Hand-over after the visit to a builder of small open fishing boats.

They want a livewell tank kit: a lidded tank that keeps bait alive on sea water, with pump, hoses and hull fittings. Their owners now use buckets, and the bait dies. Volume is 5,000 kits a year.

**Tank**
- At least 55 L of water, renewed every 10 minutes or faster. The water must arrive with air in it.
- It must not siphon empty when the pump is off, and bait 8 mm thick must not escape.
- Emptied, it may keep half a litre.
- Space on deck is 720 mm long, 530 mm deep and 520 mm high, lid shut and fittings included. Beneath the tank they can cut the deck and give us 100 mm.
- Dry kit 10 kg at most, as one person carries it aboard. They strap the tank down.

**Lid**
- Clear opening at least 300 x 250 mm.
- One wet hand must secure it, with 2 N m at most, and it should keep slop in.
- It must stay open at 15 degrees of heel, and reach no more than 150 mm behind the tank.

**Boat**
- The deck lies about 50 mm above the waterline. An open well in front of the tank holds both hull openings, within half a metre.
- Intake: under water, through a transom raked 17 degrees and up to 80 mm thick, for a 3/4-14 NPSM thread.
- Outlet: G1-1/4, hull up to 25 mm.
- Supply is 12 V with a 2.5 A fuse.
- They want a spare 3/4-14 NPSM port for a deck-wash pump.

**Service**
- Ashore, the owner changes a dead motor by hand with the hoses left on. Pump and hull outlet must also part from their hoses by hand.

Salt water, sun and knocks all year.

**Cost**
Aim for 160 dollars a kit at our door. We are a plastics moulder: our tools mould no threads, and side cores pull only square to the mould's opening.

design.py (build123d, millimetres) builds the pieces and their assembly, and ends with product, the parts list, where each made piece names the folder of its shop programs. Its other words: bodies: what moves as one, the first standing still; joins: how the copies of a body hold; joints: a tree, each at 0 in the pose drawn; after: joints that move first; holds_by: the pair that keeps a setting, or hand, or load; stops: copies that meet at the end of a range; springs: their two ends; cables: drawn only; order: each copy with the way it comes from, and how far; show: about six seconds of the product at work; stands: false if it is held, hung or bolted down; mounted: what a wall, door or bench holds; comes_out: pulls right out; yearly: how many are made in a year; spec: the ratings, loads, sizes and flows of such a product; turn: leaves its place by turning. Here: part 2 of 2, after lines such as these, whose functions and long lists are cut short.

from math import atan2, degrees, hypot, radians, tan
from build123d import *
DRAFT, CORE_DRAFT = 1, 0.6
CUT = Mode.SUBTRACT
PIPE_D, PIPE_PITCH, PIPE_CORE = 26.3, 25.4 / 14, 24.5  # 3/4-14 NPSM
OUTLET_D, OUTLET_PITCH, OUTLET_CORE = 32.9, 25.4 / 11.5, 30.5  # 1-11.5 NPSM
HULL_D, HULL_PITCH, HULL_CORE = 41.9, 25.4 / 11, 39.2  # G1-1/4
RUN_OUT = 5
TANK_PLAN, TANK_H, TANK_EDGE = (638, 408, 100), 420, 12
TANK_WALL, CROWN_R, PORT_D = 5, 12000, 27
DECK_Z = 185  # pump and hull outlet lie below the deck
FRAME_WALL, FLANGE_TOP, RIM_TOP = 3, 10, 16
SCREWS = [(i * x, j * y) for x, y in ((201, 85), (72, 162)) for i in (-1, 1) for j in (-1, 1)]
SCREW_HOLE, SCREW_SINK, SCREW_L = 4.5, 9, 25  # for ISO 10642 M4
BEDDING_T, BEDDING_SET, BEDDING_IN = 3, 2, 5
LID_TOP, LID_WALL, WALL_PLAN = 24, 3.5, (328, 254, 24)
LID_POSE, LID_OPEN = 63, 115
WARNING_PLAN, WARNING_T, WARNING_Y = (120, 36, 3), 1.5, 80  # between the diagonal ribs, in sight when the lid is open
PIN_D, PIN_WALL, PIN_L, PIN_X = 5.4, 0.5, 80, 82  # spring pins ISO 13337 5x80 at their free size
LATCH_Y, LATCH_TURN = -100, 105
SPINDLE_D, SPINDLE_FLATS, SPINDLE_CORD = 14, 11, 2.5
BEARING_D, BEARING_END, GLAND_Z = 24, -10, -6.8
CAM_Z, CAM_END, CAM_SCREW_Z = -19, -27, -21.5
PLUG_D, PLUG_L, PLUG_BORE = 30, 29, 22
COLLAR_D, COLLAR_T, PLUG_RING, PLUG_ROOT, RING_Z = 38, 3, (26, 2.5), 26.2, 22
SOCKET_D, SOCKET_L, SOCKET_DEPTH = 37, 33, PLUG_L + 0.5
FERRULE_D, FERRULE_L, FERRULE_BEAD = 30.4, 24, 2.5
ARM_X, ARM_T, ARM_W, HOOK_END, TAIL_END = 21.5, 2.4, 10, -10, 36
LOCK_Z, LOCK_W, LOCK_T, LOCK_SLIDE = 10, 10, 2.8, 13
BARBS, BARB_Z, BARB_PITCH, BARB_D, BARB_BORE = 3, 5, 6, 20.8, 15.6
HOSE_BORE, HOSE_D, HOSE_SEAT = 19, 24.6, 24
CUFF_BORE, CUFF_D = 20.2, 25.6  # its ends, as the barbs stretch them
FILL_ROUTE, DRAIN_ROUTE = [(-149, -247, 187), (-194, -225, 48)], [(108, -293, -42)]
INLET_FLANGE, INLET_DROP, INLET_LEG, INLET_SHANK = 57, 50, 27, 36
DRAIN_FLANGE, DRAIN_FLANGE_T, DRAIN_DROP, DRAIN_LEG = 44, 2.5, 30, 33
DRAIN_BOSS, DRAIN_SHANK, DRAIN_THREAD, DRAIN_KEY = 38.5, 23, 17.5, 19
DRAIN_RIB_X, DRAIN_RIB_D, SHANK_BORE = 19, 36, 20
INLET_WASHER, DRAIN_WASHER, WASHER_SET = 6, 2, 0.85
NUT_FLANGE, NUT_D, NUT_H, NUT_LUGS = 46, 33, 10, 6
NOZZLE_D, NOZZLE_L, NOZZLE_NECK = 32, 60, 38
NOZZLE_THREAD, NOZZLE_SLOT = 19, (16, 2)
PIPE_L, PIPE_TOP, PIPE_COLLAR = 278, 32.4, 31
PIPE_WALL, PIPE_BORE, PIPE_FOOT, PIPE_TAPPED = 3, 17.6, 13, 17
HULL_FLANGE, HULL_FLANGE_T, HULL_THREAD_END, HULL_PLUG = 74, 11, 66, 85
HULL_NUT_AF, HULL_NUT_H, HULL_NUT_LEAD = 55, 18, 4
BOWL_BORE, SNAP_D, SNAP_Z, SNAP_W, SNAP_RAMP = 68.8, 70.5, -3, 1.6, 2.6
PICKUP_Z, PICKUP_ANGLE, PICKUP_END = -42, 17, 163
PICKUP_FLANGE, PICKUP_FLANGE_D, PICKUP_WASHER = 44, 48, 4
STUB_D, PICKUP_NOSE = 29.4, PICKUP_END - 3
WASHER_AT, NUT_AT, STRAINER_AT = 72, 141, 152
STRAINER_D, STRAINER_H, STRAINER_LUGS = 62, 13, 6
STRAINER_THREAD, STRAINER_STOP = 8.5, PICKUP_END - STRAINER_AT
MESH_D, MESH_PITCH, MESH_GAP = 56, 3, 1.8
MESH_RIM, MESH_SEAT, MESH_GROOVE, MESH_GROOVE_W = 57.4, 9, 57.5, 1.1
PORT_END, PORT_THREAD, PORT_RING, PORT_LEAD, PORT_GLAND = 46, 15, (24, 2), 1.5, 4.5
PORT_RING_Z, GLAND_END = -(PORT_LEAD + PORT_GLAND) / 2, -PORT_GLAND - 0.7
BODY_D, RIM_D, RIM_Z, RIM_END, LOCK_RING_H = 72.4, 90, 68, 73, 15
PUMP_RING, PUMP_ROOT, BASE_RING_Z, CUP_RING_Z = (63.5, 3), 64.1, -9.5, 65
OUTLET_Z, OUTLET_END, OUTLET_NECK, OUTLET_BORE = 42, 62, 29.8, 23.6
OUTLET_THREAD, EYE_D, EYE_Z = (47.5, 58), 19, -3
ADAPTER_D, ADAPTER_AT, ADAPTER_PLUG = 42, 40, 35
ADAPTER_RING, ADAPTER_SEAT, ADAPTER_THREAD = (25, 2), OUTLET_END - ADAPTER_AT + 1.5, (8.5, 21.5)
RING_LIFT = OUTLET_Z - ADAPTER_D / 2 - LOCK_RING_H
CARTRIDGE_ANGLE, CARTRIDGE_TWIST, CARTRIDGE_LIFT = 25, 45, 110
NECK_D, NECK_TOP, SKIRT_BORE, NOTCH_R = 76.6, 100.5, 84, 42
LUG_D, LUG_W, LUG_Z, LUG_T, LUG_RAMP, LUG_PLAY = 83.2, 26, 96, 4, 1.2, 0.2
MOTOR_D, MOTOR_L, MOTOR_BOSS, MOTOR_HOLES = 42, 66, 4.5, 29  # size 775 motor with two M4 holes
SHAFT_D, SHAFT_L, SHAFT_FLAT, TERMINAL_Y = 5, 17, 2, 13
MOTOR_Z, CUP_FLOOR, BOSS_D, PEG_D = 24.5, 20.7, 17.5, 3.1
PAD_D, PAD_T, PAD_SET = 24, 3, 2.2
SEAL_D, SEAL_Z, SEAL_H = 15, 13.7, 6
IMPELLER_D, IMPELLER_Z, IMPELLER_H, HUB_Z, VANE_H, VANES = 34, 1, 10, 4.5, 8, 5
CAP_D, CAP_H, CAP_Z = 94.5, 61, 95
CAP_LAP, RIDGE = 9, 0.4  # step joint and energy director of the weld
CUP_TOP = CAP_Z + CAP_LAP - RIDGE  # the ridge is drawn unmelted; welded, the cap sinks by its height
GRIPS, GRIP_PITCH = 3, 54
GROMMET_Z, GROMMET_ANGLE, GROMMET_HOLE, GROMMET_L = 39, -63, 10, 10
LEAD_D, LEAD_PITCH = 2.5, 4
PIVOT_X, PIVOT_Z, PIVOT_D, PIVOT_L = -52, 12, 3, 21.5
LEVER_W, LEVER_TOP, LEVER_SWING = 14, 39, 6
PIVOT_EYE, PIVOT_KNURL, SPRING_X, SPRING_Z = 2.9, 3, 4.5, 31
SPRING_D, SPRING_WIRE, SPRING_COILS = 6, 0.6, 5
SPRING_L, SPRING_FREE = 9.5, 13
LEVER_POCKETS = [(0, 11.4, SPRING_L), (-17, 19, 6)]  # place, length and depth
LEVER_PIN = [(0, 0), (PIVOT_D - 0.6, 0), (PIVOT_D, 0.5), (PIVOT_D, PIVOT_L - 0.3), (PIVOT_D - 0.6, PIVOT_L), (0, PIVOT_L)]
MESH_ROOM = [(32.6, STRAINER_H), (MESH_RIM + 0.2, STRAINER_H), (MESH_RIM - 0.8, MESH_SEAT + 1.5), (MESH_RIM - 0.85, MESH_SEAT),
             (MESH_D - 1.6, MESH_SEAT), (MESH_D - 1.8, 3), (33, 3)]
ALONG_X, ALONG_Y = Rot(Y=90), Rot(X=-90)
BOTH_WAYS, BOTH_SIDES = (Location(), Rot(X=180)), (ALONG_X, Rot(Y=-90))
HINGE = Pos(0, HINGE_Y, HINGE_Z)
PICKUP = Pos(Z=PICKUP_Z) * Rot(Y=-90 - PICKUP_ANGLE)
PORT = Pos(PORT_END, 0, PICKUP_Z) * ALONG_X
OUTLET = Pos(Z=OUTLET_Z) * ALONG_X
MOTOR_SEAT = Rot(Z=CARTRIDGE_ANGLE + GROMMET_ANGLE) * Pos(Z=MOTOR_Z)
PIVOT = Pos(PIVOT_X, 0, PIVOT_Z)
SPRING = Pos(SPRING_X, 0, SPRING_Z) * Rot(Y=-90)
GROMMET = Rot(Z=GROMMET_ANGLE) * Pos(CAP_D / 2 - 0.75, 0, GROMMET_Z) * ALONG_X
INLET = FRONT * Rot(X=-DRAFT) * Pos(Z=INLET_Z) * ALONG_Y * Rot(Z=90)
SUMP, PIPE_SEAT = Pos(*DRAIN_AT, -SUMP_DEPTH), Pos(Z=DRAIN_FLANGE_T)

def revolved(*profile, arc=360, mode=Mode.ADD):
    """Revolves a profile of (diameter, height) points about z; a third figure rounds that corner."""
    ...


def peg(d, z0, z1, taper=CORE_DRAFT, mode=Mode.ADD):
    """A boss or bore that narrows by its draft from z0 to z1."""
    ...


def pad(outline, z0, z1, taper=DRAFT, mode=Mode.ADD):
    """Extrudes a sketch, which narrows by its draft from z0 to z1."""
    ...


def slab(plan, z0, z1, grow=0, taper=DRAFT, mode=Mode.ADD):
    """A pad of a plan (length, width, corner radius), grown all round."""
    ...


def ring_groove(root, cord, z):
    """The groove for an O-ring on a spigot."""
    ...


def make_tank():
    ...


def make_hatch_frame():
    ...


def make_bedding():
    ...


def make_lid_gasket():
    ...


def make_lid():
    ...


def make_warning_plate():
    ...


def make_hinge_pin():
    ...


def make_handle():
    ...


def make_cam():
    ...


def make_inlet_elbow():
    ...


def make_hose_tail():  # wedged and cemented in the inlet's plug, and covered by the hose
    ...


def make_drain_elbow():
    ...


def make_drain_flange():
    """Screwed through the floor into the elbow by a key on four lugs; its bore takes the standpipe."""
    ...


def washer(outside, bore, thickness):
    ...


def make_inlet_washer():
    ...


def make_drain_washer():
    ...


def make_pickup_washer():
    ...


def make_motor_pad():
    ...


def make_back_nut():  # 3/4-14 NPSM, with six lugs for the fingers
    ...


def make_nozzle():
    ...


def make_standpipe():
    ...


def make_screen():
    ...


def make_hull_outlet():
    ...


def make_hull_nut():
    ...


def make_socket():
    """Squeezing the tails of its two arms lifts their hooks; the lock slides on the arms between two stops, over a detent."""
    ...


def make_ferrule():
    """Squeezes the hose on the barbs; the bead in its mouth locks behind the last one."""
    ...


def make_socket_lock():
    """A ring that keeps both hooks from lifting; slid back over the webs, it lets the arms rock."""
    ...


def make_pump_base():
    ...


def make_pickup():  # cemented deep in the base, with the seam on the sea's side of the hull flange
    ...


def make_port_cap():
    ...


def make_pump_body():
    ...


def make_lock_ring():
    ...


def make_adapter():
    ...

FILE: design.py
def make_motor_cup():
    spigot, land, hem = BOWL_BORE - 0.4, CUP_RING_Z - 4, RIM_END + 0.3
    with BuildPart() as cup:
        revolved((0, SEAL_Z - 1.5), (SEAL_D + 5.1, SEAL_Z - 1.5), (SEAL_D + 5.4, CUP_FLOOR), (MOTOR_D + 3, CUP_FLOOR),
                 (MOTOR_D + 5, CUP_FLOOR + 2), (MOTOR_D + 6, land), (spigot - 1, land), (spigot - 0.1, land + 0.8), (spigot, CUP_RING_Z + 4),
                 (spigot + 0.7, NECK_TOP), (SKIRT_BORE, NECK_TOP), (SKIRT_BORE + 0.6, hem), (RIM_D - 0.7, hem),
                 (RIM_D, CUP_TOP), (RIM_D - 1, CUP_TOP + RIDGE), (RIM_D - 2, CUP_TOP), (0, CUP_TOP))
        ring_groove(PUMP_ROOT, PUMP_RING[1], CUP_RING_Z)
        revolved((0, CUP_TOP), (spigot - 5, CUP_TOP), (spigot - 5.8, CUP_RING_Z + 6), (PUMP_ROOT - 4.2, CUP_RING_Z + 4),
                 (PUMP_ROOT - 4.4, land + 2.5), (MOTOR_D + 1.2, land + 2.5), (MOTOR_D + 0.4, MOTOR_Z), (BOSS_D + 0.15, MOTOR_Z),
                 (BOSS_D + 0.05, SEAL_Z + SEAL_H), (SEAL_D + 0.4, SEAL_Z + SEAL_H), (SEAL_D - 0.2, SEAL_Z + SEAL_H - 0.8),
                 (SEAL_D - 0.2, SEAL_Z), (0, SEAL_Z), mode=CUT)
        Hole(SHAFT_D / 2 + 0.5)
        with Locations(MOTOR_SEAT), PolarLocations(MOTOR_HOLES / 2, 2):  # pegs keep the motor from turning
            peg(PEG_D, 0, 4)
        with PolarLocations(0, 2, 93.5):  # two bayonet ledges; the cap hides the window above each, whose one side is the stop
            revolved((NECK_D + 0.7, LUG_Z - LUG_T), (SKIRT_BORE + 1, LUG_Z - LUG_T), (SKIRT_BORE + 1, NECK_TOP), (NECK_D + 0.5, NECK_TOP), arc=43)
        with PolarLocations(0, 2), Locations(Pos(Z=(LUG_Z + NECK_TOP) / 2) * ALONG_Y):
            slab((LUG_W + 0.2, NECK_TOP - LUG_Z + 0.1, 0), RIM_D / 2, NECK_D / 2 - 2.6, taper=CORE_DRAFT, mode=CUT)
    return cup.part


def make_pump_cap():
    with BuildPart() as cap:
        peg(CAP_D, 0, CAP_H, DRAFT)
        fillet(cap.edges().group_by(Axis.Z)[-1], 5)
        with PolarLocations(0, 2), PolarLocations(CAP_D / 2 - 1.5, GRIPS, 90 - GRIP_PITCH, GRIPS * GRIP_PITCH):  # grip ribs
            revolved((0, 0), (8.6, 0), (6.4, CAP_H - 6), (3, CAP_H - 3), (0, CAP_H - 3))
        with Locations((PIVOT_X + 2.5, 0)), GridLocations(0, LEVER_W + 4.2, 1, 2):  # cheeks for the lever
            slab((13, 3.6, 1), 0, PIVOT_Z + 10, taper=CORE_DRAFT)
        with Locations(PIVOT * SPRING):  # spring seat
            peg(SPRING_D + 1, -3, 0)
            peg(SPRING_D - 1.6, 0, 2)
        revolved((0, 0), (RIM_D + 0.4, 0), (RIM_D + 0.2, CAP_LAP), (CAP_D - 6.8, CAP_LAP),
                 (CAP_D - 8.2, CAP_H - 5), (CAP_D - 12, CAP_H - 3), (0, CAP_H - 3), mode=CUT)
        # a tube that centres the motor's rear boss and presses it down through the pad
        foot = MOTOR_Z + MOTOR_L + PAD_SET - CAP_Z
        revolved((BOSS_D + 0.3, foot), (BOSS_D + 3.5, foot), (BOSS_D + 4.7, CAP_H - 3), (BOSS_D - 0.9, CAP_H - 3))
        with Locations(GROMMET):
            peg(GROMMET_HOLE, 2, -6, 0, CUT)
        with Locations(PIVOT * ALONG_Y):
            peg(PIVOT_EYE, -PIVOT_L, PIVOT_L, 0, CUT)
    return cap.part


def make_release_lever():
    """Its tooth clicks into a notch of the body's rim, and keeps the cartridge from turning back."""
    face, tip, tooth = -RIM_D / 2 - 0.6 - PIVOT_X, -NOTCH_R - 0.05 - PIVOT_X, RIM_END - 0.3 - CAP_Z - PIVOT_Z
    with BuildSketch() as side:
        Polygon((-9, LEVER_TOP), (-3.5, 8), (-3.5, -1.5), (-1, -5), (0, -11), (face - 3.4, -18),
                (face - 3.4, tooth + 1), (face - 2, tooth - 7.5), (face - 0.6, tooth - 7.5), (tip, tooth - 2), (tip, tooth), (face, tooth),
                (face, -16), (3.5, -12), (3.5, 3), (1.5, LEVER_TOP))
    with BuildPart() as lever:
        with Locations(Rot(X=90)):
            pad(side, 0, LEVER_W / 2)
            pad(side, 0, -LEVER_W / 2)
        with Locations(ALONG_Y), Locations(*BOTH_WAYS):
            peg(PIVOT_D + 0.4, LEVER_W / 2, 0, mode=CUT)
        with Locations(SPRING):  # spring pocket and coring
            for place, length, depth in LEVER_POCKETS:
                with Locations((place, 0)):
                    slab((length, LEVER_W - 4.2, 1), 0, depth, mode=CUT)
            peg(SPRING_D - 1.6, SPRING_L, SPRING_L - 2)
    return lever.part


def make_lever_pin():  # knurled at one end
    with BuildPart() as pin:
        revolved(*LEVER_PIN)
    return pin.part


def make_lever_spring():
    return washer(SPRING_D, SPRING_D - 2 * SPRING_WIRE, SPRING_L)


def shaft_section(tight=0):
    with BuildSketch() as section:
        Circle((SHAFT_D - tight) / 2)
        split(bisect_by=Plane.YZ.offset(SHAFT_FLAT), keep=Keep.BOTTOM)
    return section


def make_impeller():
    with BuildPart() as impeller:
        peg(IMPELLER_D, VANE_H, IMPELLER_H)
        peg(11.8, VANE_H, HUB_Z)
        with PolarLocations(IMPELLER_D / 2 - 5, VANES):
            slab((9.6, 1.8, 0.6), VANE_H, 0)
        pad(shaft_section(0.1), IMPELLER_H, 0, 0, CUT)
    return impeller.part


def make_impeller_ring():
    with BuildPart() as ring:
        revolved((SHAFT_D - 0.1, -1.3), (9, -0.25), (11.5, -0.25), (11.5, 0), (9, 0), (SHAFT_D - 0.1, -1.05))
    return ring.part


def make_strainer_collar():
    with BuildPart() as collar:
        peg(STRAINER_D, STRAINER_H, 0)
        with PolarLocations(STRAINER_D / 2 - 1.5, STRAINER_LUGS):
            slab((7, 12, 2.5), STRAINER_H, 0)
        revolved(*MESH_ROOM, mode=CUT)
        with Locations((0, 0, MESH_SEAT)):  # groove that the mesh snaps into
            add(washer(MESH_GROOVE, MESH_D - 4, MESH_GROOVE_W), mode=CUT)
        revolved((0, 0), (PIPE_D, 0), (PIPE_D, STRAINER_THREAD), (PIPE_CORE, STRAINER_THREAD), (PIPE_CORE, STRAINER_STOP),
                 (0, STRAINER_STOP), mode=CUT)  # 3/4-14 NPSM, with a shoulder that seats on the pickup's end
        peg(SHANK_BORE, 0, STRAINER_H, mode=CUT)
    return collar.part


def make_strainer_mesh():
    with BuildPart() as mesh:
        Sphere(MESH_D / 2)
        Sphere(MESH_D / 2 - 0.7, mode=CUT)
        split(bisect_by=Plane.XY)
        add(washer(MESH_RIM, MESH_D - 2, MESH_GROOVE_W - 0.1))
        grid = GridLocations(MESH_PITCH, MESH_PITCH, MESH_D // MESH_PITCH, MESH_D // MESH_PITCH)
        gaps = [at for at in grid if at.position.length < MESH_D / 2 - 1]
        with Locations(*gaps), Locations((0, 0, STRAINER_H - MESH_SEAT + 1 + MESH_D / 4)):
            Box(MESH_GAP, MESH_GAP, MESH_D / 2, mode=CUT)
    return mesh.part


def make_motor():
    with BuildPart() as motor:
        peg(MOTOR_D, 0, MOTOR_L, 0)
        peg(BOSS_D, -MOTOR_BOSS, MOTOR_L + 4, 0)
        peg(SHAFT_D + 0.06, -MOTOR_BOSS, MOTOR_L, 0, CUT)
        with PolarLocations(MOTOR_HOLES / 2, 2):
            peg(PEG_D + 0.2, 0, 6, 0, CUT)  # the core of M4
        with Locations((0, 0, MOTOR_L + 3)), GridLocations(0, 2 * TERMINAL_Y, 1, 2):
            Box(4.8, 0.6, 6)
    return motor.part


def make_motor_shaft():
    with BuildPart() as shaft:
        peg(SHAFT_D, IMPELLER_Z + IMPELLER_H, MOTOR_Z + MOTOR_L - 0.1, 0)
        pad(shaft_section(), MOTOR_Z - MOTOR_BOSS - SHAFT_L, IMPELLER_Z + IMPELLER_H, 0)
    return shaft.part


def make_shaft_seal():
    with BuildPart() as seal:
        revolved((SHAFT_D - 0.3, 1.5), (6.5, 0.5), (8, 0.5), (8, 4), (12, 4), (12, 0), (SEAL_D, 0), (SEAL_D, SEAL_H), (6, SEAL_H))
    return seal.part

def make_grommet():
    with BuildPart() as grommet:
        revolved((0, -6), (10, -6), (13, -3.6), (GROMMET_HOLE + 1, -3.6), (GROMMET_HOLE + 1, 0),
                 (17, 0), (16, 5, 1), (12.5, 6), (12, GROMMET_L, 2), (0, GROMMET_L))
        with GridLocations(LEAD_PITCH, 0, 2, 1):
            Hole(LEAD_D / 2 - 0.15)  # tight, to seal and grip the leads
    return grommet.part


def o_ring(bore, cord):
    with BuildPart() as ring:
        Torus((bore + cord) / 2, cord / 2)
    return ring.part


def make_frame_screw():
    with BuildPart() as screw:
        revolved((0, 0), (8.96, 0), (4, -2.48), (4, -SCREW_L), (0, -SCREW_L))
        with BuildSketch():
            RegularPolygon(1.25, 6, major_radius=False)
        extrude(amount=-1.8, mode=CUT)
    return screw.part


def make_frame_nut():
    with BuildPart() as nut:
        with BuildSketch():
            RegularPolygon(3.5, 6, major_radius=False)
        extrude(amount=3.2)
        peg(6.6, 3.2, 5, 15)
        Hole(2)
    return nut.part


def make_cam_screw():
    head, height = 10.4, 4.5
    with BuildPart() as screw:
        revolved((0, height), (head, height, height / 2), (head, 0), (5.5, 0), (5.5, -14.6), (1.1, -19), (0, -19))
        with Locations(Location(), Rot(Z=90)):
            slab((head / 2, 1.2, 0), height, height / 2, mode=CUT)
    return screw.part


# Where the sub-assemblies stand; a plug's place is the face of its collar
TANK = Pos(Z=DECK_Z)
HATCH = TANK * Pos(Z=TANK_H)
LID = HATCH * HINGE * Rot(X=-LID_POSE) * HINGE.inverse()
LATCH = LID * Pos(0, LATCH_Y)
INLET_ELBOW = TANK * INLET * Pos(Z=-WASHER_SET * INLET_WASHER)
NOZZLE = TANK * INLET * Pos(Z=TANK_WALL + NUT_H)
DRAIN_ELBOW = TANK * SUMP * Rot(Z=-130) * Pos(Z=-WASHER_SET * DRAIN_WASHER)
DRAIN = DRAIN_ELBOW * Pos(Z=TANK_WALL + 2 * WASHER_SET * DRAIN_WASHER)
STANDPIPE = DRAIN * PIPE_SEAT
PUMP = TANK * Pos(-413, -343, -91) * Rot(Z=46) * Rot(X=-33) * Rot(Y=5.5)
CAP = PUMP * Rot(Z=CARTRIDGE_ANGLE) * Pos(Z=CAP_Z)
LEVER = CAP * PIVOT
HULL = TANK * Pos(-48, -500, -80) * Rot(Z=50) * Rot(Y=94)
INLET_PLUG = INLET_ELBOW * Pos(INLET_LEG, 0, -INLET_DROP) * ALONG_X
PUMP_PLUG = PUMP * OUTLET * Pos(Z=ADAPTER_AT + ADAPTER_PLUG) * Rot(Z=155)
DRAIN_PLUG = DRAIN_ELBOW * Pos(DRAIN_LEG, 0, -DRAIN_DROP) * ALONG_X * Rot(Z=90)
HULL_SOCKET = HULL * Pos(Z=HULL_PLUG) * Rot(Z=110)
SOCKETS = (PUMP_PLUG, DRAIN_PLUG, HULL_SOCKET)
FILL_HOSE, DRAIN_HOSE = INLET_PLUG * Pos(Z=PLUG_L), DRAIN_PLUG * Pos(Z=SOCKET_L)


def spot(place, x=0, y=0, z=0):
    return (place * Pos(x, y, z)).position


def way(place, x=0, y=0, z=1):
    return spot(place, x, y, z) - place.position


def hose(start, route, end):
    """A hose between two barbs, each with its z pointing out of the fitting; its origin is the first one's root."""
    a, b = spot(start, z=HOSE_SEAT), spot(end, z=HOSE_SEAT)
    with BuildPart() as part:
        with BuildLine():
            Line(start.position, a)
            Spline(a, *[spot(TANK, *p) for p in route], b, tangents=(way(start), -way(end)))
            Line(b, end.position)
        with BuildSketch(Plane(start)):
            Circle(HOSE_D / 2)
            Circle(HOSE_BORE / 2, mode=CUT)
        sweep()
        with Locations(start, end):
            revolved((HOSE_D - 1, 1), (HOSE_D + 0.3, FERRULE_BEAD), (CUFF_D, BARB_Z), (CUFF_D, HOSE_SEAT - 5), (HOSE_D - 0.2, HOSE_SEAT - 0.5))
            revolved((0, 1), (HOSE_BORE - 1, 1), (CUFF_BORE, BARB_Z), (CUFF_BORE, HOSE_SEAT - 5),
                     (HOSE_BORE - 0.2, HOSE_SEAT - 0.5), (0, HOSE_SEAT - 0.5), mode=CUT)
    return Plane(start).to_local_coords(part.part)


def make_fill_hose():
    return hose(FILL_HOSE, FILL_ROUTE, PUMP_PLUG * Pos(Z=SOCKET_L))


def make_drain_hose():
    return hose(DRAIN_HOSE, DRAIN_ROUTE, HULL_SOCKET * Pos(Z=SOCKET_L))


if __name__ == "__main__":
    socket, ferrule, lock, back_nut = make_socket(), make_ferrule(), make_socket_lock(), make_back_nut()
    screw, nut, shim = make_frame_screw(), make_frame_nut(), washer(12, 4.3, 1)
    pin, plug_ring, drain_washer = make_hinge_pin(), o_ring(*PLUG_RING), make_drain_washer()
    port_ring = o_ring(*PORT_RING)
    assembly = Compound(children=[
        TANK * make_tank(),  # Tank-1
        HATCH * Pos(Z=(BEDDING_SET - BEDDING_T) / 2) * make_bedding(),  # Bedding-1
        HATCH * make_hatch_frame(),  # Hatch frame-1
        *[HATCH * Pos(x, y, FLANGE_TOP) * screw for x, y in SCREWS],  # Frame screw
        *[HATCH * Pos(x, y, -TANK_WALL - 1) * shim for x, y in SCREWS],  # Frame washer
        *[HATCH * Pos(x, y, -TANK_WALL - 1) * Rot(X=180) * nut for x, y in SCREWS],  # Frame nut
        HATCH * Pos(Z=RIM_TOP) * make_lid_gasket(),  # Lid gasket-1
        LID * make_lid(),  # Lid-1
        LID * Pos(0, WARNING_Y, LID_TOP - LID_WALL) * Rot(X=180) * make_warning_plate(),  # Warning plate-1
        *[HATCH * HINGE * side * Pos(Z=PIN_X) * pin for side in BOTH_SIDES],  # Hinge pin
        LATCH * Rot(Z=-LATCH_TURN / 2) * make_handle(),  # Handle-1
        LATCH * Pos(Z=BEARING_END + 1.5) * o_ring(SPINDLE_D, SPINDLE_CORD),  # Spindle O-ring-1
        LATCH * Rot(Z=-LATCH_TURN) * make_cam(),  # Cam-1
        LATCH * Pos(Z=CAM_SCREW_Z) * Rot(X=180) * make_cam_screw(),  # Cam screw-1
        INLET_ELBOW * make_inlet_elbow(),  # Inlet elbow-1
        INLET_ELBOW * Pos(Z=(WASHER_SET - 1) * INLET_WASHER / 2) * make_inlet_washer(),  # Inlet washer-1
        TANK * INLET * Pos(Z=TANK_WALL) * back_nut,  # Back nut-1
        NOZZLE * make_nozzle(),  # Nozzle-1
        FILL_HOSE * make_hose_tail(),  # Hose tail-1
        DRAIN_ELBOW * make_drain_elbow(),  # Drain elbow-1
        DRAIN_ELBOW * Pos(Z=(WASHER_SET - 1) * DRAIN_WASHER / 2) * drain_washer,  # Drain washer-1
        DRAIN * Pos(Z=-(WASHER_SET + 1) * DRAIN_WASHER / 2) * drain_washer,  # Drain washer-2
        DRAIN * make_drain_flange(),  # Drain flange-1
        STANDPIPE * make_standpipe(),  # Standpipe-1
        STANDPIPE * Pos(Z=PORT_RING_Z) * port_ring,  # Port O-ring-1
        STANDPIPE * Pos(Z=PIPE_L) * make_screen(),  # Screen-1
        HULL * make_hull_outlet(),  # Hull outlet-1
        HULL * Pos(Z=HULL_FLANGE_T) * make_hull_nut(),  # Hull nut-1
        *[at * socket for at in SOCKETS],  # Socket
        *[at * Pos(Z=SOCKET_L) * ferrule for at in SOCKETS],  # Ferrule
        *[at * Pos(Z=LOCK_Z) * lock for at in SOCKETS],  # Socket lock
        *[at * Pos(Z=RING_Z) * plug_ring for at in (*SOCKETS, INLET_PLUG)],  # Plug O-ring
        FILL_HOSE * make_fill_hose(),  # Fill hose-1
        DRAIN_HOSE * make_drain_hose(),  # Drain hose-1
        PUMP * make_pump_base(),  # Pump base-1
        PUMP * PICKUP * make_pickup(),  # Pickup-1
        PUMP * PICKUP * Pos(Z=WASHER_AT) * make_pickup_washer(),  # Pickup washer-1
        PUMP * PICKUP * Pos(Z=NUT_AT) * back_nut,  # Back nut-2
        PUMP * PICKUP * Pos(Z=STRAINER_AT) * make_strainer_collar(),  # Strainer collar-1
        PUMP * PICKUP * Pos(Z=STRAINER_AT + MESH_SEAT) * Rot(Z=45) * make_strainer_mesh(),  # Strainer mesh-1
        PUMP * PORT * make_port_cap(),  # Port cap-1
        PUMP * PORT * Pos(Z=PORT_RING_Z) * port_ring,  # Port O-ring-2
        PUMP * make_pump_body(),  # Pump body-1
        PUMP * make_lock_ring(),  # Lock ring-1
        *[PUMP * Pos(Z=z) * o_ring(*PUMP_RING) for z in (BASE_RING_Z, CUP_RING_Z)],  # Pump O-ring
        PUMP * OUTLET * Pos(Z=ADAPTER_AT) * make_adapter(),  # Adapter-1
        PUMP * OUTLET * Pos(Z=OUTLET_END + 0.8) * o_ring(*ADAPTER_RING),  # Adapter O-ring-1
        PUMP * make_motor_cup(),  # Motor cup-1
        PUMP * Pos(Z=SEAL_Z) * make_shaft_seal(),  # Shaft seal-1
        PUMP * MOTOR_SEAT * make_motor(),  # Motor-1
        PUMP * make_motor_shaft(),  # Motor shaft-1
        PUMP * MOTOR_SEAT * Pos(Z=MOTOR_L) * make_motor_pad(),  # Motor pad-1
        PUMP * Pos(Z=IMPELLER_Z) * make_impeller(),  # Impeller-1
        PUMP * Pos(Z=IMPELLER_Z + HUB_Z) * make_impeller_ring(),  # Impeller ring-1
        CAP * make_pump_cap(),  # Pump cap-1
        CAP * GROMMET * make_grommet(),  # Grommet-1
        LEVER * make_release_lever(),  # Release lever-1
        LEVER * ALONG_Y * Pos(Z=-PIVOT_L / 2) * make_lever_pin(),  # Lever pin-1
        LEVER * SPRING * make_lever_spring(),  # Lever spring-1
    ])


def made(material, finish, *names):
    return {name: {"folder": name.lower().replace(" ", "_"), "material": material, "finish": finish} for name in names}


def seal(size):
    """An O-ring; all are fitted with silicone grease."""
    return {"bought": "ORING {:g}x{:g}".format(*size), "material": "rubber NBR"}


def thread(male, z0, z1, d=PIPE_D, pitch=PIPE_PITCH, place=Location()):
    return {"male": male, "d": d, "pitch": pitch, "from": spot(place, z=z0), "to": spot(place, z=z1)}


def copies(name, count):
    return [f"{name}-{n + 1}" for n in range(count)]


def put(what, direction=None, travel=60):
    step = {"put": what if isinstance(what, list) else [what]}
    return step if direction is None else {**step, "from": direction, "travel": travel}


def connector(n):
    """The lock snaps on over the socket's hooks; then both go on the plug."""
    out = way(SOCKETS[n - 1])
    return [{"group": f"connector {n}", "steps": [put(f"Socket-{n}"), put(f"Socket lock-{n}", -out)]}, put(f"@connector {n}", out)]


THREADS = {
    "Inlet elbow": [thread(True, RUN_OUT, INLET_SHANK)],
    "Drain elbow": [thread(False, 0, -DRAIN_THREAD, OUTLET_D, OUTLET_PITCH)],
    "Back nut": [thread(False, 0, NUT_H)],
    "Drain flange": [thread(True, -RUN_OUT, -DRAIN_SHANK, OUTLET_D, OUTLET_PITCH), thread(False, 0, -PIPE_TAPPED, place=PIPE_SEAT)],
    "Standpipe": [thread(True, -PORT_GLAND, -PIPE_FOOT)],
    "Nozzle": [thread(False, 0, NOZZLE_THREAD)],
    "Hull outlet": [thread(True, HULL_FLANGE_T + HULL_NUT_LEAD, HULL_THREAD_END, HULL_D, HULL_PITCH)],
    "Hull nut": [thread(False, HULL_NUT_LEAD, HULL_NUT_H, HULL_D, HULL_PITCH)],
    "Pump base": [thread(False, 0, -PORT_THREAD - 3, place=PORT)],
    "Pickup": [thread(True, PICKUP_FLANGE + RUN_OUT, PICKUP_NOSE)],
    "Port cap": [thread(True, -PORT_GLAND, -PORT_THREAD)],
    "Strainer collar": [thread(False, 0, STRAINER_THREAD)],
    "Pump body": [thread(True, *OUTLET_THREAD, OUTLET_D, OUTLET_PITCH, OUTLET)],
    "Adapter": [thread(False, *ADAPTER_THREAD, OUTLET_D, OUTLET_PITCH)],
}
CONNECTORS = [("Adapter-1", "Fill hose-1"), ("Drain elbow-1", "Drain hose-1"), ("Hull outlet-1", "Drain hose-1")]
WHITE, GREY, BLACK, RED = "#dde1e2 plastic", "#c4c3be plastic", "black plastic", "#b0222c plastic"
UP, PUMP_UP, SEAWARD = Vector(0, 0, 1), way(PUMP), way(PUMP * PICKUP)
HOSE = {"bought": f"helix-reinforced soft PVC livewell hose {HOSE_BORE} x {HOSE_D}, cut to length",
        "material": "TPE", "finish": "#8d8b90 plastic", "tube": HOSE_D}
MOTOR = "DC motor 775, 12 V 22 W, 4000 rpm, stainless shaft with a flat"
PIECES = {
    **made("HDPE", "#c6c7be plastic", "Tank"),
    **made("ASA", GREY, "Hatch frame", "Lid"),
    **made("PA6-GF30", "#d2cec4 plastic", "Handle", "Cam"),
    **made("foam", "black rubber", "Lid gasket", "Bedding", "Motor pad"),  # closed-cell EPDM sponge
    **made("rubber EPDM", "black rubber", "Inlet washer"),
    **made("rubber EPDM", "#e4e2da rubber", "Drain washer", "Pickup washer"),
    **made("PVC", "white plastic", "Inlet elbow", "Nozzle", "Hose tail"),
    **made("PVC", BLACK, "Drain elbow"),
    **made("PVC", WHITE, "Standpipe"),
    **made("PP", WHITE, "Screen"),
    **made("PA6-GF30", WHITE, "Hull outlet", "Adapter", "Back nut"),
    **made("PA6-GF30", BLACK, "Hull nut", "Drain flange"),
    **made("acetal (POM)", BLACK, "Socket", "Ferrule"),
    **made("acetal (POM)", RED, "Socket lock"),
    **made("acetal (POM)", WHITE, "Impeller", "Release lever"),
    **made("ABS", WHITE, "Pump base", "Pickup", "Port cap", "Pump body", "Lock ring", "Motor cup"),
    **made("ABS", "#8c2328 plastic", "Pump cap"),
    **made("PP", BLACK, "Strainer collar"),
    **made("stainless spring steel 301", "stainless steel", "Lever spring"),
    **made("stainless steel 316", "stainless steel", "Lever pin"),
    "Hinge pin": {"bought": f"slotted spring pin ISO 13337 5x{PIN_L}", "material": "stainless spring steel 301",
                  "finish": "stainless steel", "flexible": True},
    "Fill hose": HOSE, "Drain hose": HOSE,
    "Motor": {"bought": MOTOR, "material": "galvanised steel DX51D", "finish": "zinc steel", "grams": 300},
    "Motor shaft": {"bought": MOTOR, "material": "stainless steel 316", "finish": "stainless steel", "grams": 15},
    "Impeller ring": {"bought": "push-on retaining ring 5", "material": "stainless spring steel 301", "finish": "stainless steel"},
    "Warning plate": {"bought": "engraved two-colour plate 120 x 36 x 1.5, NO HANDHOLD - LID SWINGS SHUT",
                      "material": "PVC", "finish": "#e8b820 plastic"},
    "Strainer mesh": {"bought": "woven mesh dome 56", "material": "stainless steel 316", "finish": "stainless steel", "grams": 12},
    "Shaft seal": {"bought": "lip seal 5x15x6", "material": "rubber NBR", "finish": "black rubber"},
    "Grommet": {"bought": "strain-relief grommet for two leads", "material": "rubber EPDM", "finish": "black rubber"},
    "Plug O-ring": seal(PLUG_RING), "Pump O-ring": seal(PUMP_RING), "Port O-ring": seal(PORT_RING),
    "Adapter O-ring": seal(ADAPTER_RING), "Spindle O-ring": seal((SPINDLE_D, SPINDLE_CORD)),
    **{name: {"bought": size, "material": "stainless steel 316", "finish": "stainless steel"} for name, size in (
        ("Frame screw", f"ISO10642 M4x{SCREW_L}"), ("Frame washer", "large washer ISO 7093 M4"), ("Frame nut", "ISO10511 M4"),
        ("Cam screw", "TAPPING 5.5x19"))},
}

product = {
    "name": "Livewell tank kit",
    "yearly": 5000,
    "pieces": {name: {**piece, "threads": THREADS[name]} if name in THREADS else piece for name, piece in PIECES.items()},
    "bodies": {
        "tank": ["Tank-1"],
        "lid": ["Lid-1", "Warning plate-1", "Spindle O-ring-1"],
        "latch": ["Handle-1", "Cam-1", "Cam screw-1"],
        "standpipe": ["Standpipe-1", "Port O-ring-1", "Screen-1"],
        "cartridge": ["Motor cup-1", "Pump cap-1", "Motor-1", "Motor pad-1", "Shaft seal-1", "Pump O-ring-2",
                      "Grommet-1", "Lever pin-1", "Lever spring-1"],
        "rotor": ["Motor shaft-1", "Impeller-1", "Impeller ring-1"],
        "lever": ["Release lever-1"],
        "hull nut": ["Hull nut-1"],
        "lock ring": ["Lock ring-1"],
        "base": ["Pump base-1", "Pickup-1", "Strainer collar-1", "Strainer mesh-1", "Port cap-1", "Port O-ring-2"],
        "pickup washer": ["Pickup washer-1"],
        "pickup nut": ["Back nut-2"],
    },
    "joins": [
        ["Lid gasket-1", "Hatch frame-1", "glue"], ["Screen-1", "Standpipe-1", "snap"],
        ["Warning plate-1", "Lid-1", "glue"],
        *[[pin, "Hatch frame-1", "press"] for pin in copies("Hinge pin", 2)],
        ["Hose tail-1", "Inlet elbow-1", "glue"], ["Hose tail-1", "Fill hose-1", "press"],  # solvent cement; barbs
        # a connector also parts by hand, once its lock is slid back and its tails are squeezed
        *[join for n, (fitting, line) in enumerate(CONNECTORS, 1)
          for join in ([f"Socket-{n}", fitting, "snap"], [f"Socket lock-{n}", f"Socket-{n}", "snap"],
                       [f"Socket-{n}", line, "press"], [f"Ferrule-{n}", line, "press"])],
        ["Pump body-1", "Pump base-1", "snap"], ["Strainer mesh-1", "Strainer collar-1", "snap"],
        ["Lock ring-1", "Pump body-1", "snap"],  # a detent, which a hand passes both ways
        ["Pump cap-1", "Motor cup-1", "weld"],  # by ultrasound
        ["Pickup-1", "Pump base-1", "glue"],  # with solvent cement
        ["Shaft seal-1", "Motor cup-1", "press"], ["Impeller-1", "Motor shaft-1", "press"], ["Impeller ring-1", "Motor shaft-1", "press"],
        ["Grommet-1", "Pump cap-1", "press"], ["Lever pin-1", "Pump cap-1", "press"],
    ],

    "joints": [
        {"name": "lid", "type": "hinge", "on": "tank", "moves": "lid", "at": spot(HATCH * HINGE), "axis": [-1, 0, 0],
         "range": [-LID_POSE, LID_OPEN - LID_POSE], "holds_by": ["Hinge pin-1", "Lid-1"]},
        {"name": "latch", "type": "hinge", "on": "lid", "moves": "latch", "at": LATCH.position, "axis": way(LATCH),
         "range": [0, LATCH_TURN], "after": {"lid": -LID_POSE}, "holds_by": ["Spindle O-ring-1", "Handle-1"]},
        {"name": "standpipe", "type": "screw", "on": "tank", "moves": "standpipe", "at": STANDPIPE.position, "axis": UP,
         "pitch": PIPE_PITCH, "range": [0, 360 * (PIPE_FOOT - PORT_GLAND) / PIPE_PITCH], "comes_out": True},
        {"name": "hull nut", "type": "screw", "on": "tank", "moves": "hull nut", "at": HULL.position, "axis": way(HULL),
         "pitch": HULL_PITCH, "range": [0, 360 * (HULL_PLUG + HOOK_END - HULL_FLANGE_T - HULL_NUT_H) / HULL_PITCH]},
        {"name": "lock ring", "type": "slide", "on": "tank", "moves": "lock ring", "at": PUMP.position, "axis": PUMP_UP,
         "range": [0, RING_LIFT], "holds_by": ["Lock ring-1", "Pump body-1"]},
        {"name": "swivel", "type": "hinge", "on": "tank", "moves": "base", "at": PUMP.position, "axis": PUMP_UP,
         "after": {"lock ring": RING_LIFT},  # aboard, the hull holds the base and the body turns
         "holds_by": ["Pump O-ring-1", "Pump base-1"]},  # until the ring's teeth lock it, in steps of 30 degrees
        {"name": "pickup washer", "type": "slide", "on": "base", "moves": "pickup washer", "at": spot(PUMP * PICKUP), "axis": -SEAWARD,
         "range": [WASHER_AT + PICKUP_WASHER - NUT_AT, WASHER_AT - PICKUP_FLANGE], "holds_by": ["Pickup washer-1", "Pickup-1"]},
        {"name": "pickup nut", "type": "screw", "on": "base", "moves": "pickup nut", "at": spot(PUMP * PICKUP), "axis": -SEAWARD,
         "pitch": PIPE_PITCH, "range": [0, 360 * (NUT_AT - PICKUP_FLANGE - RUN_OUT) / PIPE_PITCH],
         "after": {"pickup washer": WASHER_AT - PICKUP_FLANGE}},
        {"name": "cartridge", "type": "turn-slide", "on": "tank", "moves": "cartridge", "at": PUMP.position, "axis": PUMP_UP,
         "range": {"slide": [0, CARTRIDGE_LIFT], "turn": [0, CARTRIDGE_TWIST]}, "comes_out": True,
         "after": {"release": LEVER_SWING, "cartridge.turn": CARTRIDGE_TWIST},
         "holds_by": "hand"},  # only once it is twisted free; seated, the lugs hold it and the lever's tooth locks it
        {"name": "release", "type": "hinge", "on": "cartridge", "moves": "lever", "at": LEVER.position,
         "axis": way(LEVER * ALONG_Y), "range": [0, LEVER_SWING]},
        {"name": "impeller", "type": "hinge", "on": "cartridge", "moves": "rotor", "at": spot(PUMP, z=MOTOR_Z), "axis": PUMP_UP},
    ],
    "stops": [
        {"joint": "lid", "at": -LID_POSE, "between": ["Lid-1", "Hatch frame-1"]},
        {"joint": "lid", "at": LID_OPEN - LID_POSE, "between": ["Lid-1", "Hatch frame-1"]},
        {"joint": "latch", "at": 0, "between": ["Handle-1", "Lid-1"]},
        {"joint": "latch", "at": LATCH_TURN, "between": ["Handle-1", "Lid-1"]},
        {"joint": "lock ring", "at": 0, "between": ["Lock ring-1", "Pump base-1"]},
        {"joint": "lock ring", "at": RING_LIFT, "between": ["Lock ring-1", "Pump body-1"]},
        {"joint": "standpipe", "at": 0, "between": ["Standpipe-1", "Drain flange-1"]},
        {"joint": "cartridge.slide", "at": 0, "between": ["Motor cup-1", "Pump body-1"]},
        {"joint": "cartridge.turn", "at": 0, "between": ["Motor cup-1", "Pump body-1"]},
    ],
    "springs": [{"copy": "Lever spring-1", "from": ["cartridge", spot(LEVER * SPRING)], "to": ["lever", spot(LEVER * SPRING, z=SPRING_L)]}],
    "cables": [  # plus and minus are drawn short; they run on through a sealed plug to the boat's switch and 2.5 A fuse
        {"d": LEAD_D, "finish": colour, "through": [
            ["cartridge", spot(PUMP * MOTOR_SEAT, 0, side * TERMINAL_Y, MOTOR_L + 5), PUMP_UP],
            *[["cartridge", spot(CAP * GROMMET, -side * LEAD_PITCH / 2, 0, z), way(CAP * GROMMET)] for z in (-8, GROMMET_L)],
            *[["cartridge", spot(at, CAP_D / 2 + clear, 0, GROMMET_Z + side * LEAD_PITCH / 2), way(at * ALONG_Y)]
              for at, clear in ((CAP * Rot(Z=-48), 13), (CAP * Rot(Z=-15), 3), (CAP * Rot(Z=36), 5))],
            ["cartridge", spot(PUMP, -side * LEAD_PITCH / 2, 58, 30), -PUMP_UP]]}
        for side, colour in ((1, "#5a3620 plastic"), (-1, "black plastic"))],
    "order": [
        put("Tank-1"),
        put("Inlet washer-1", -way(INLET)), put("Inlet elbow-1", -way(INLET)),
        put("Plug O-ring-4", way(INLET_PLUG)), put("Hose tail-1", way(INLET_PLUG)),
        *[{"put": [name], "path": [way(INLET) * 100, UP * 150]} for name in ("Back nut-1", "Nozzle-1")],
        put("Drain washer-1", -UP), put("Drain elbow-1", -UP), put("Plug O-ring-2", way(DRAIN_PLUG)),
        {"group": "standpipe", "steps": [put("Standpipe-1"), put("Port O-ring-1", -UP), put("Screen-1", UP)]},
        *[{"put": [name], "path": [UP * 30, [-100, 100, 0], UP * TANK_H]} for name in ("Drain washer-2", "Drain flange-1", "@standpipe")],
        put("Bedding-1", UP), put("Hatch frame-1", UP), put(copies("Frame screw", len(SCREWS)), UP),
        *[{"put": [f"{name}-{n}", f"{name}-{n + 4}"], "path": [-UP * 40, [-x / 2, -y, 0], UP * 120]}
          for name in ("Frame washer", "Frame nut") for n, (x, y) in enumerate(SCREWS[:4], 1)],
        put("Lid gasket-1", UP),
        {"group": "lid", "steps": [put("Lid-1"), put("Handle-1", way(LID)),
                                   *[put(name, -way(LID)) for name in ("Warning plate-1", "Spindle O-ring-1", "Cam-1", "Cam screw-1")]]},
        put("@lid", UP), put("Hinge pin-1", [1, 0, 0], 110), put("Hinge pin-2", [-1, 0, 0], 110),
        *connector(2),
        # each ferrule waits further along the hose until the barb is in
        {"group": "drain line", "steps": [put("Drain hose-1"), put("Ferrule-2", -way(DRAIN_PLUG)), put("Ferrule-3", -way(HULL))]},
        put("@drain line", way(DRAIN_PLUG)),
        {"group": "outlet", "steps": [
            put("Hull outlet-1"), put("Hull nut-1", way(HULL), 110), put("Plug O-ring-3", way(HULL)), *connector(3)]},
        put("@outlet", -way(HULL)),
        {"group": "fill line", "steps": [put("Fill hose-1"), put("Ferrule-1", -way(PUMP_PLUG))]},
        put("@fill line", way(INLET_PLUG)),
        {"group": "cartridge", "steps": [
            put("Motor cup-1"), put("Shaft seal-1", PUMP_UP, 100), put(["Motor-1", "Motor shaft-1"], PUMP_UP, 100),
            *[put(name, -PUMP_UP, 80) for name in ("Impeller-1", "Impeller ring-1", "Pump O-ring-2")],
            put("Motor pad-1", PUMP_UP), put("Pump cap-1", PUMP_UP), put("Grommet-1", way(CAP * GROMMET))]},
        {"group": "pump", "steps": [
            put("Pump body-1"), *[put(name, -PUMP_UP) for name in ("Lock ring-1", "Pump O-ring-1", "Pump base-1")],
            *[put(name, way(PUMP_PLUG)) for name in ("Port O-ring-2", "Port cap-1", "Adapter O-ring-1", "Adapter-1", "Plug O-ring-1")],
            *connector(1),
            *[put(name, SEAWARD, 110) for name in ("Pickup-1", "Pickup washer-1", "Back nut-2", "Strainer collar-1", "Strainer mesh-1")],
            {**put("@cartridge", PUMP_UP, CARTRIDGE_LIFT), "turn": {"at": PUMP.position, "axis": PUMP_UP, "angle": CARTRIDGE_TWIST}},
            put("Lever spring-1", way(LEVER * SPRING)), put("Release lever-1", way(LEVER * SPRING)), put("Lever pin-1", way(LEVER * ALONG_Y))]},
        put("@pump", -way(PUMP_PLUG)),
    ],
    "show": [
        {"move": {"release": LEVER_SWING}, "seconds": 0.3},
        {"move": {"cartridge.turn": CARTRIDGE_TWIST}, "seconds": 0.4},
        {"move": {"lid": LID_OPEN - LID_POSE, "cartridge.slide": CARTRIDGE_LIFT, "impeller": 720}, "seconds": 1.3},
        {"move": {"cartridge.slide": 0, "standpipe": 0, "impeller": 1440}, "seconds": 1},
        {"move": {"cartridge.turn": 0}, "seconds": 0.4},
        {"move": {"release": 0}, "seconds": 0.3},
        {"move": {"lid": -LID_POSE, "impeller": 2520}, "seconds": 1.5},
        {"move": {"latch": LATCH_TURN, "impeller": 3240}, "seconds": 1},
    ],
    "stands": False,
    "mounted": ["Tank-1"],  # strapped to the deck; the hull also holds pickup and outlet, bedded on sealant
    "spec": {
        "volts": 12, "watts": 22,
        "flows": [
            {"of": "water", "bar": 0.25, "bore": 5,
             "in": spot(PUMP * PICKUP, z=PICKUP_END - 20), "out": spot(NOZZLE, z=NOZZLE_NECK)},
            {"of": "water", "bar": 0.25, "bore": NOZZLE_SLOT[1],  # the slot throttles the pump to what the overflow can pass
             "in": spot(NOZZLE, z=NOZZLE_NECK), "out": spot(NOZZLE, z=NOZZLE_L - 1)},
            {"of": "water", "bar": 0.04, "bore": 15, "in": spot(STANDPIPE, z=PIPE_L - 30), "out": spot(HULL, z=40)},
        ],
        "loads": [{"in": "Pump body-1", "bar": 0.3}, {"in": "Tank-1", "bar": 0.03},
                  {"joint": "latch", "newton_metres": 2}, {"joint": "impeller", "newton_metres": 0.04}],
        "work": [{"drive": "release", "by": "finger", "out": "release", "travel": LEVER_SWING}],
        "mates": [["Hull outlet-1", "G1-1/4"]],
    },
}
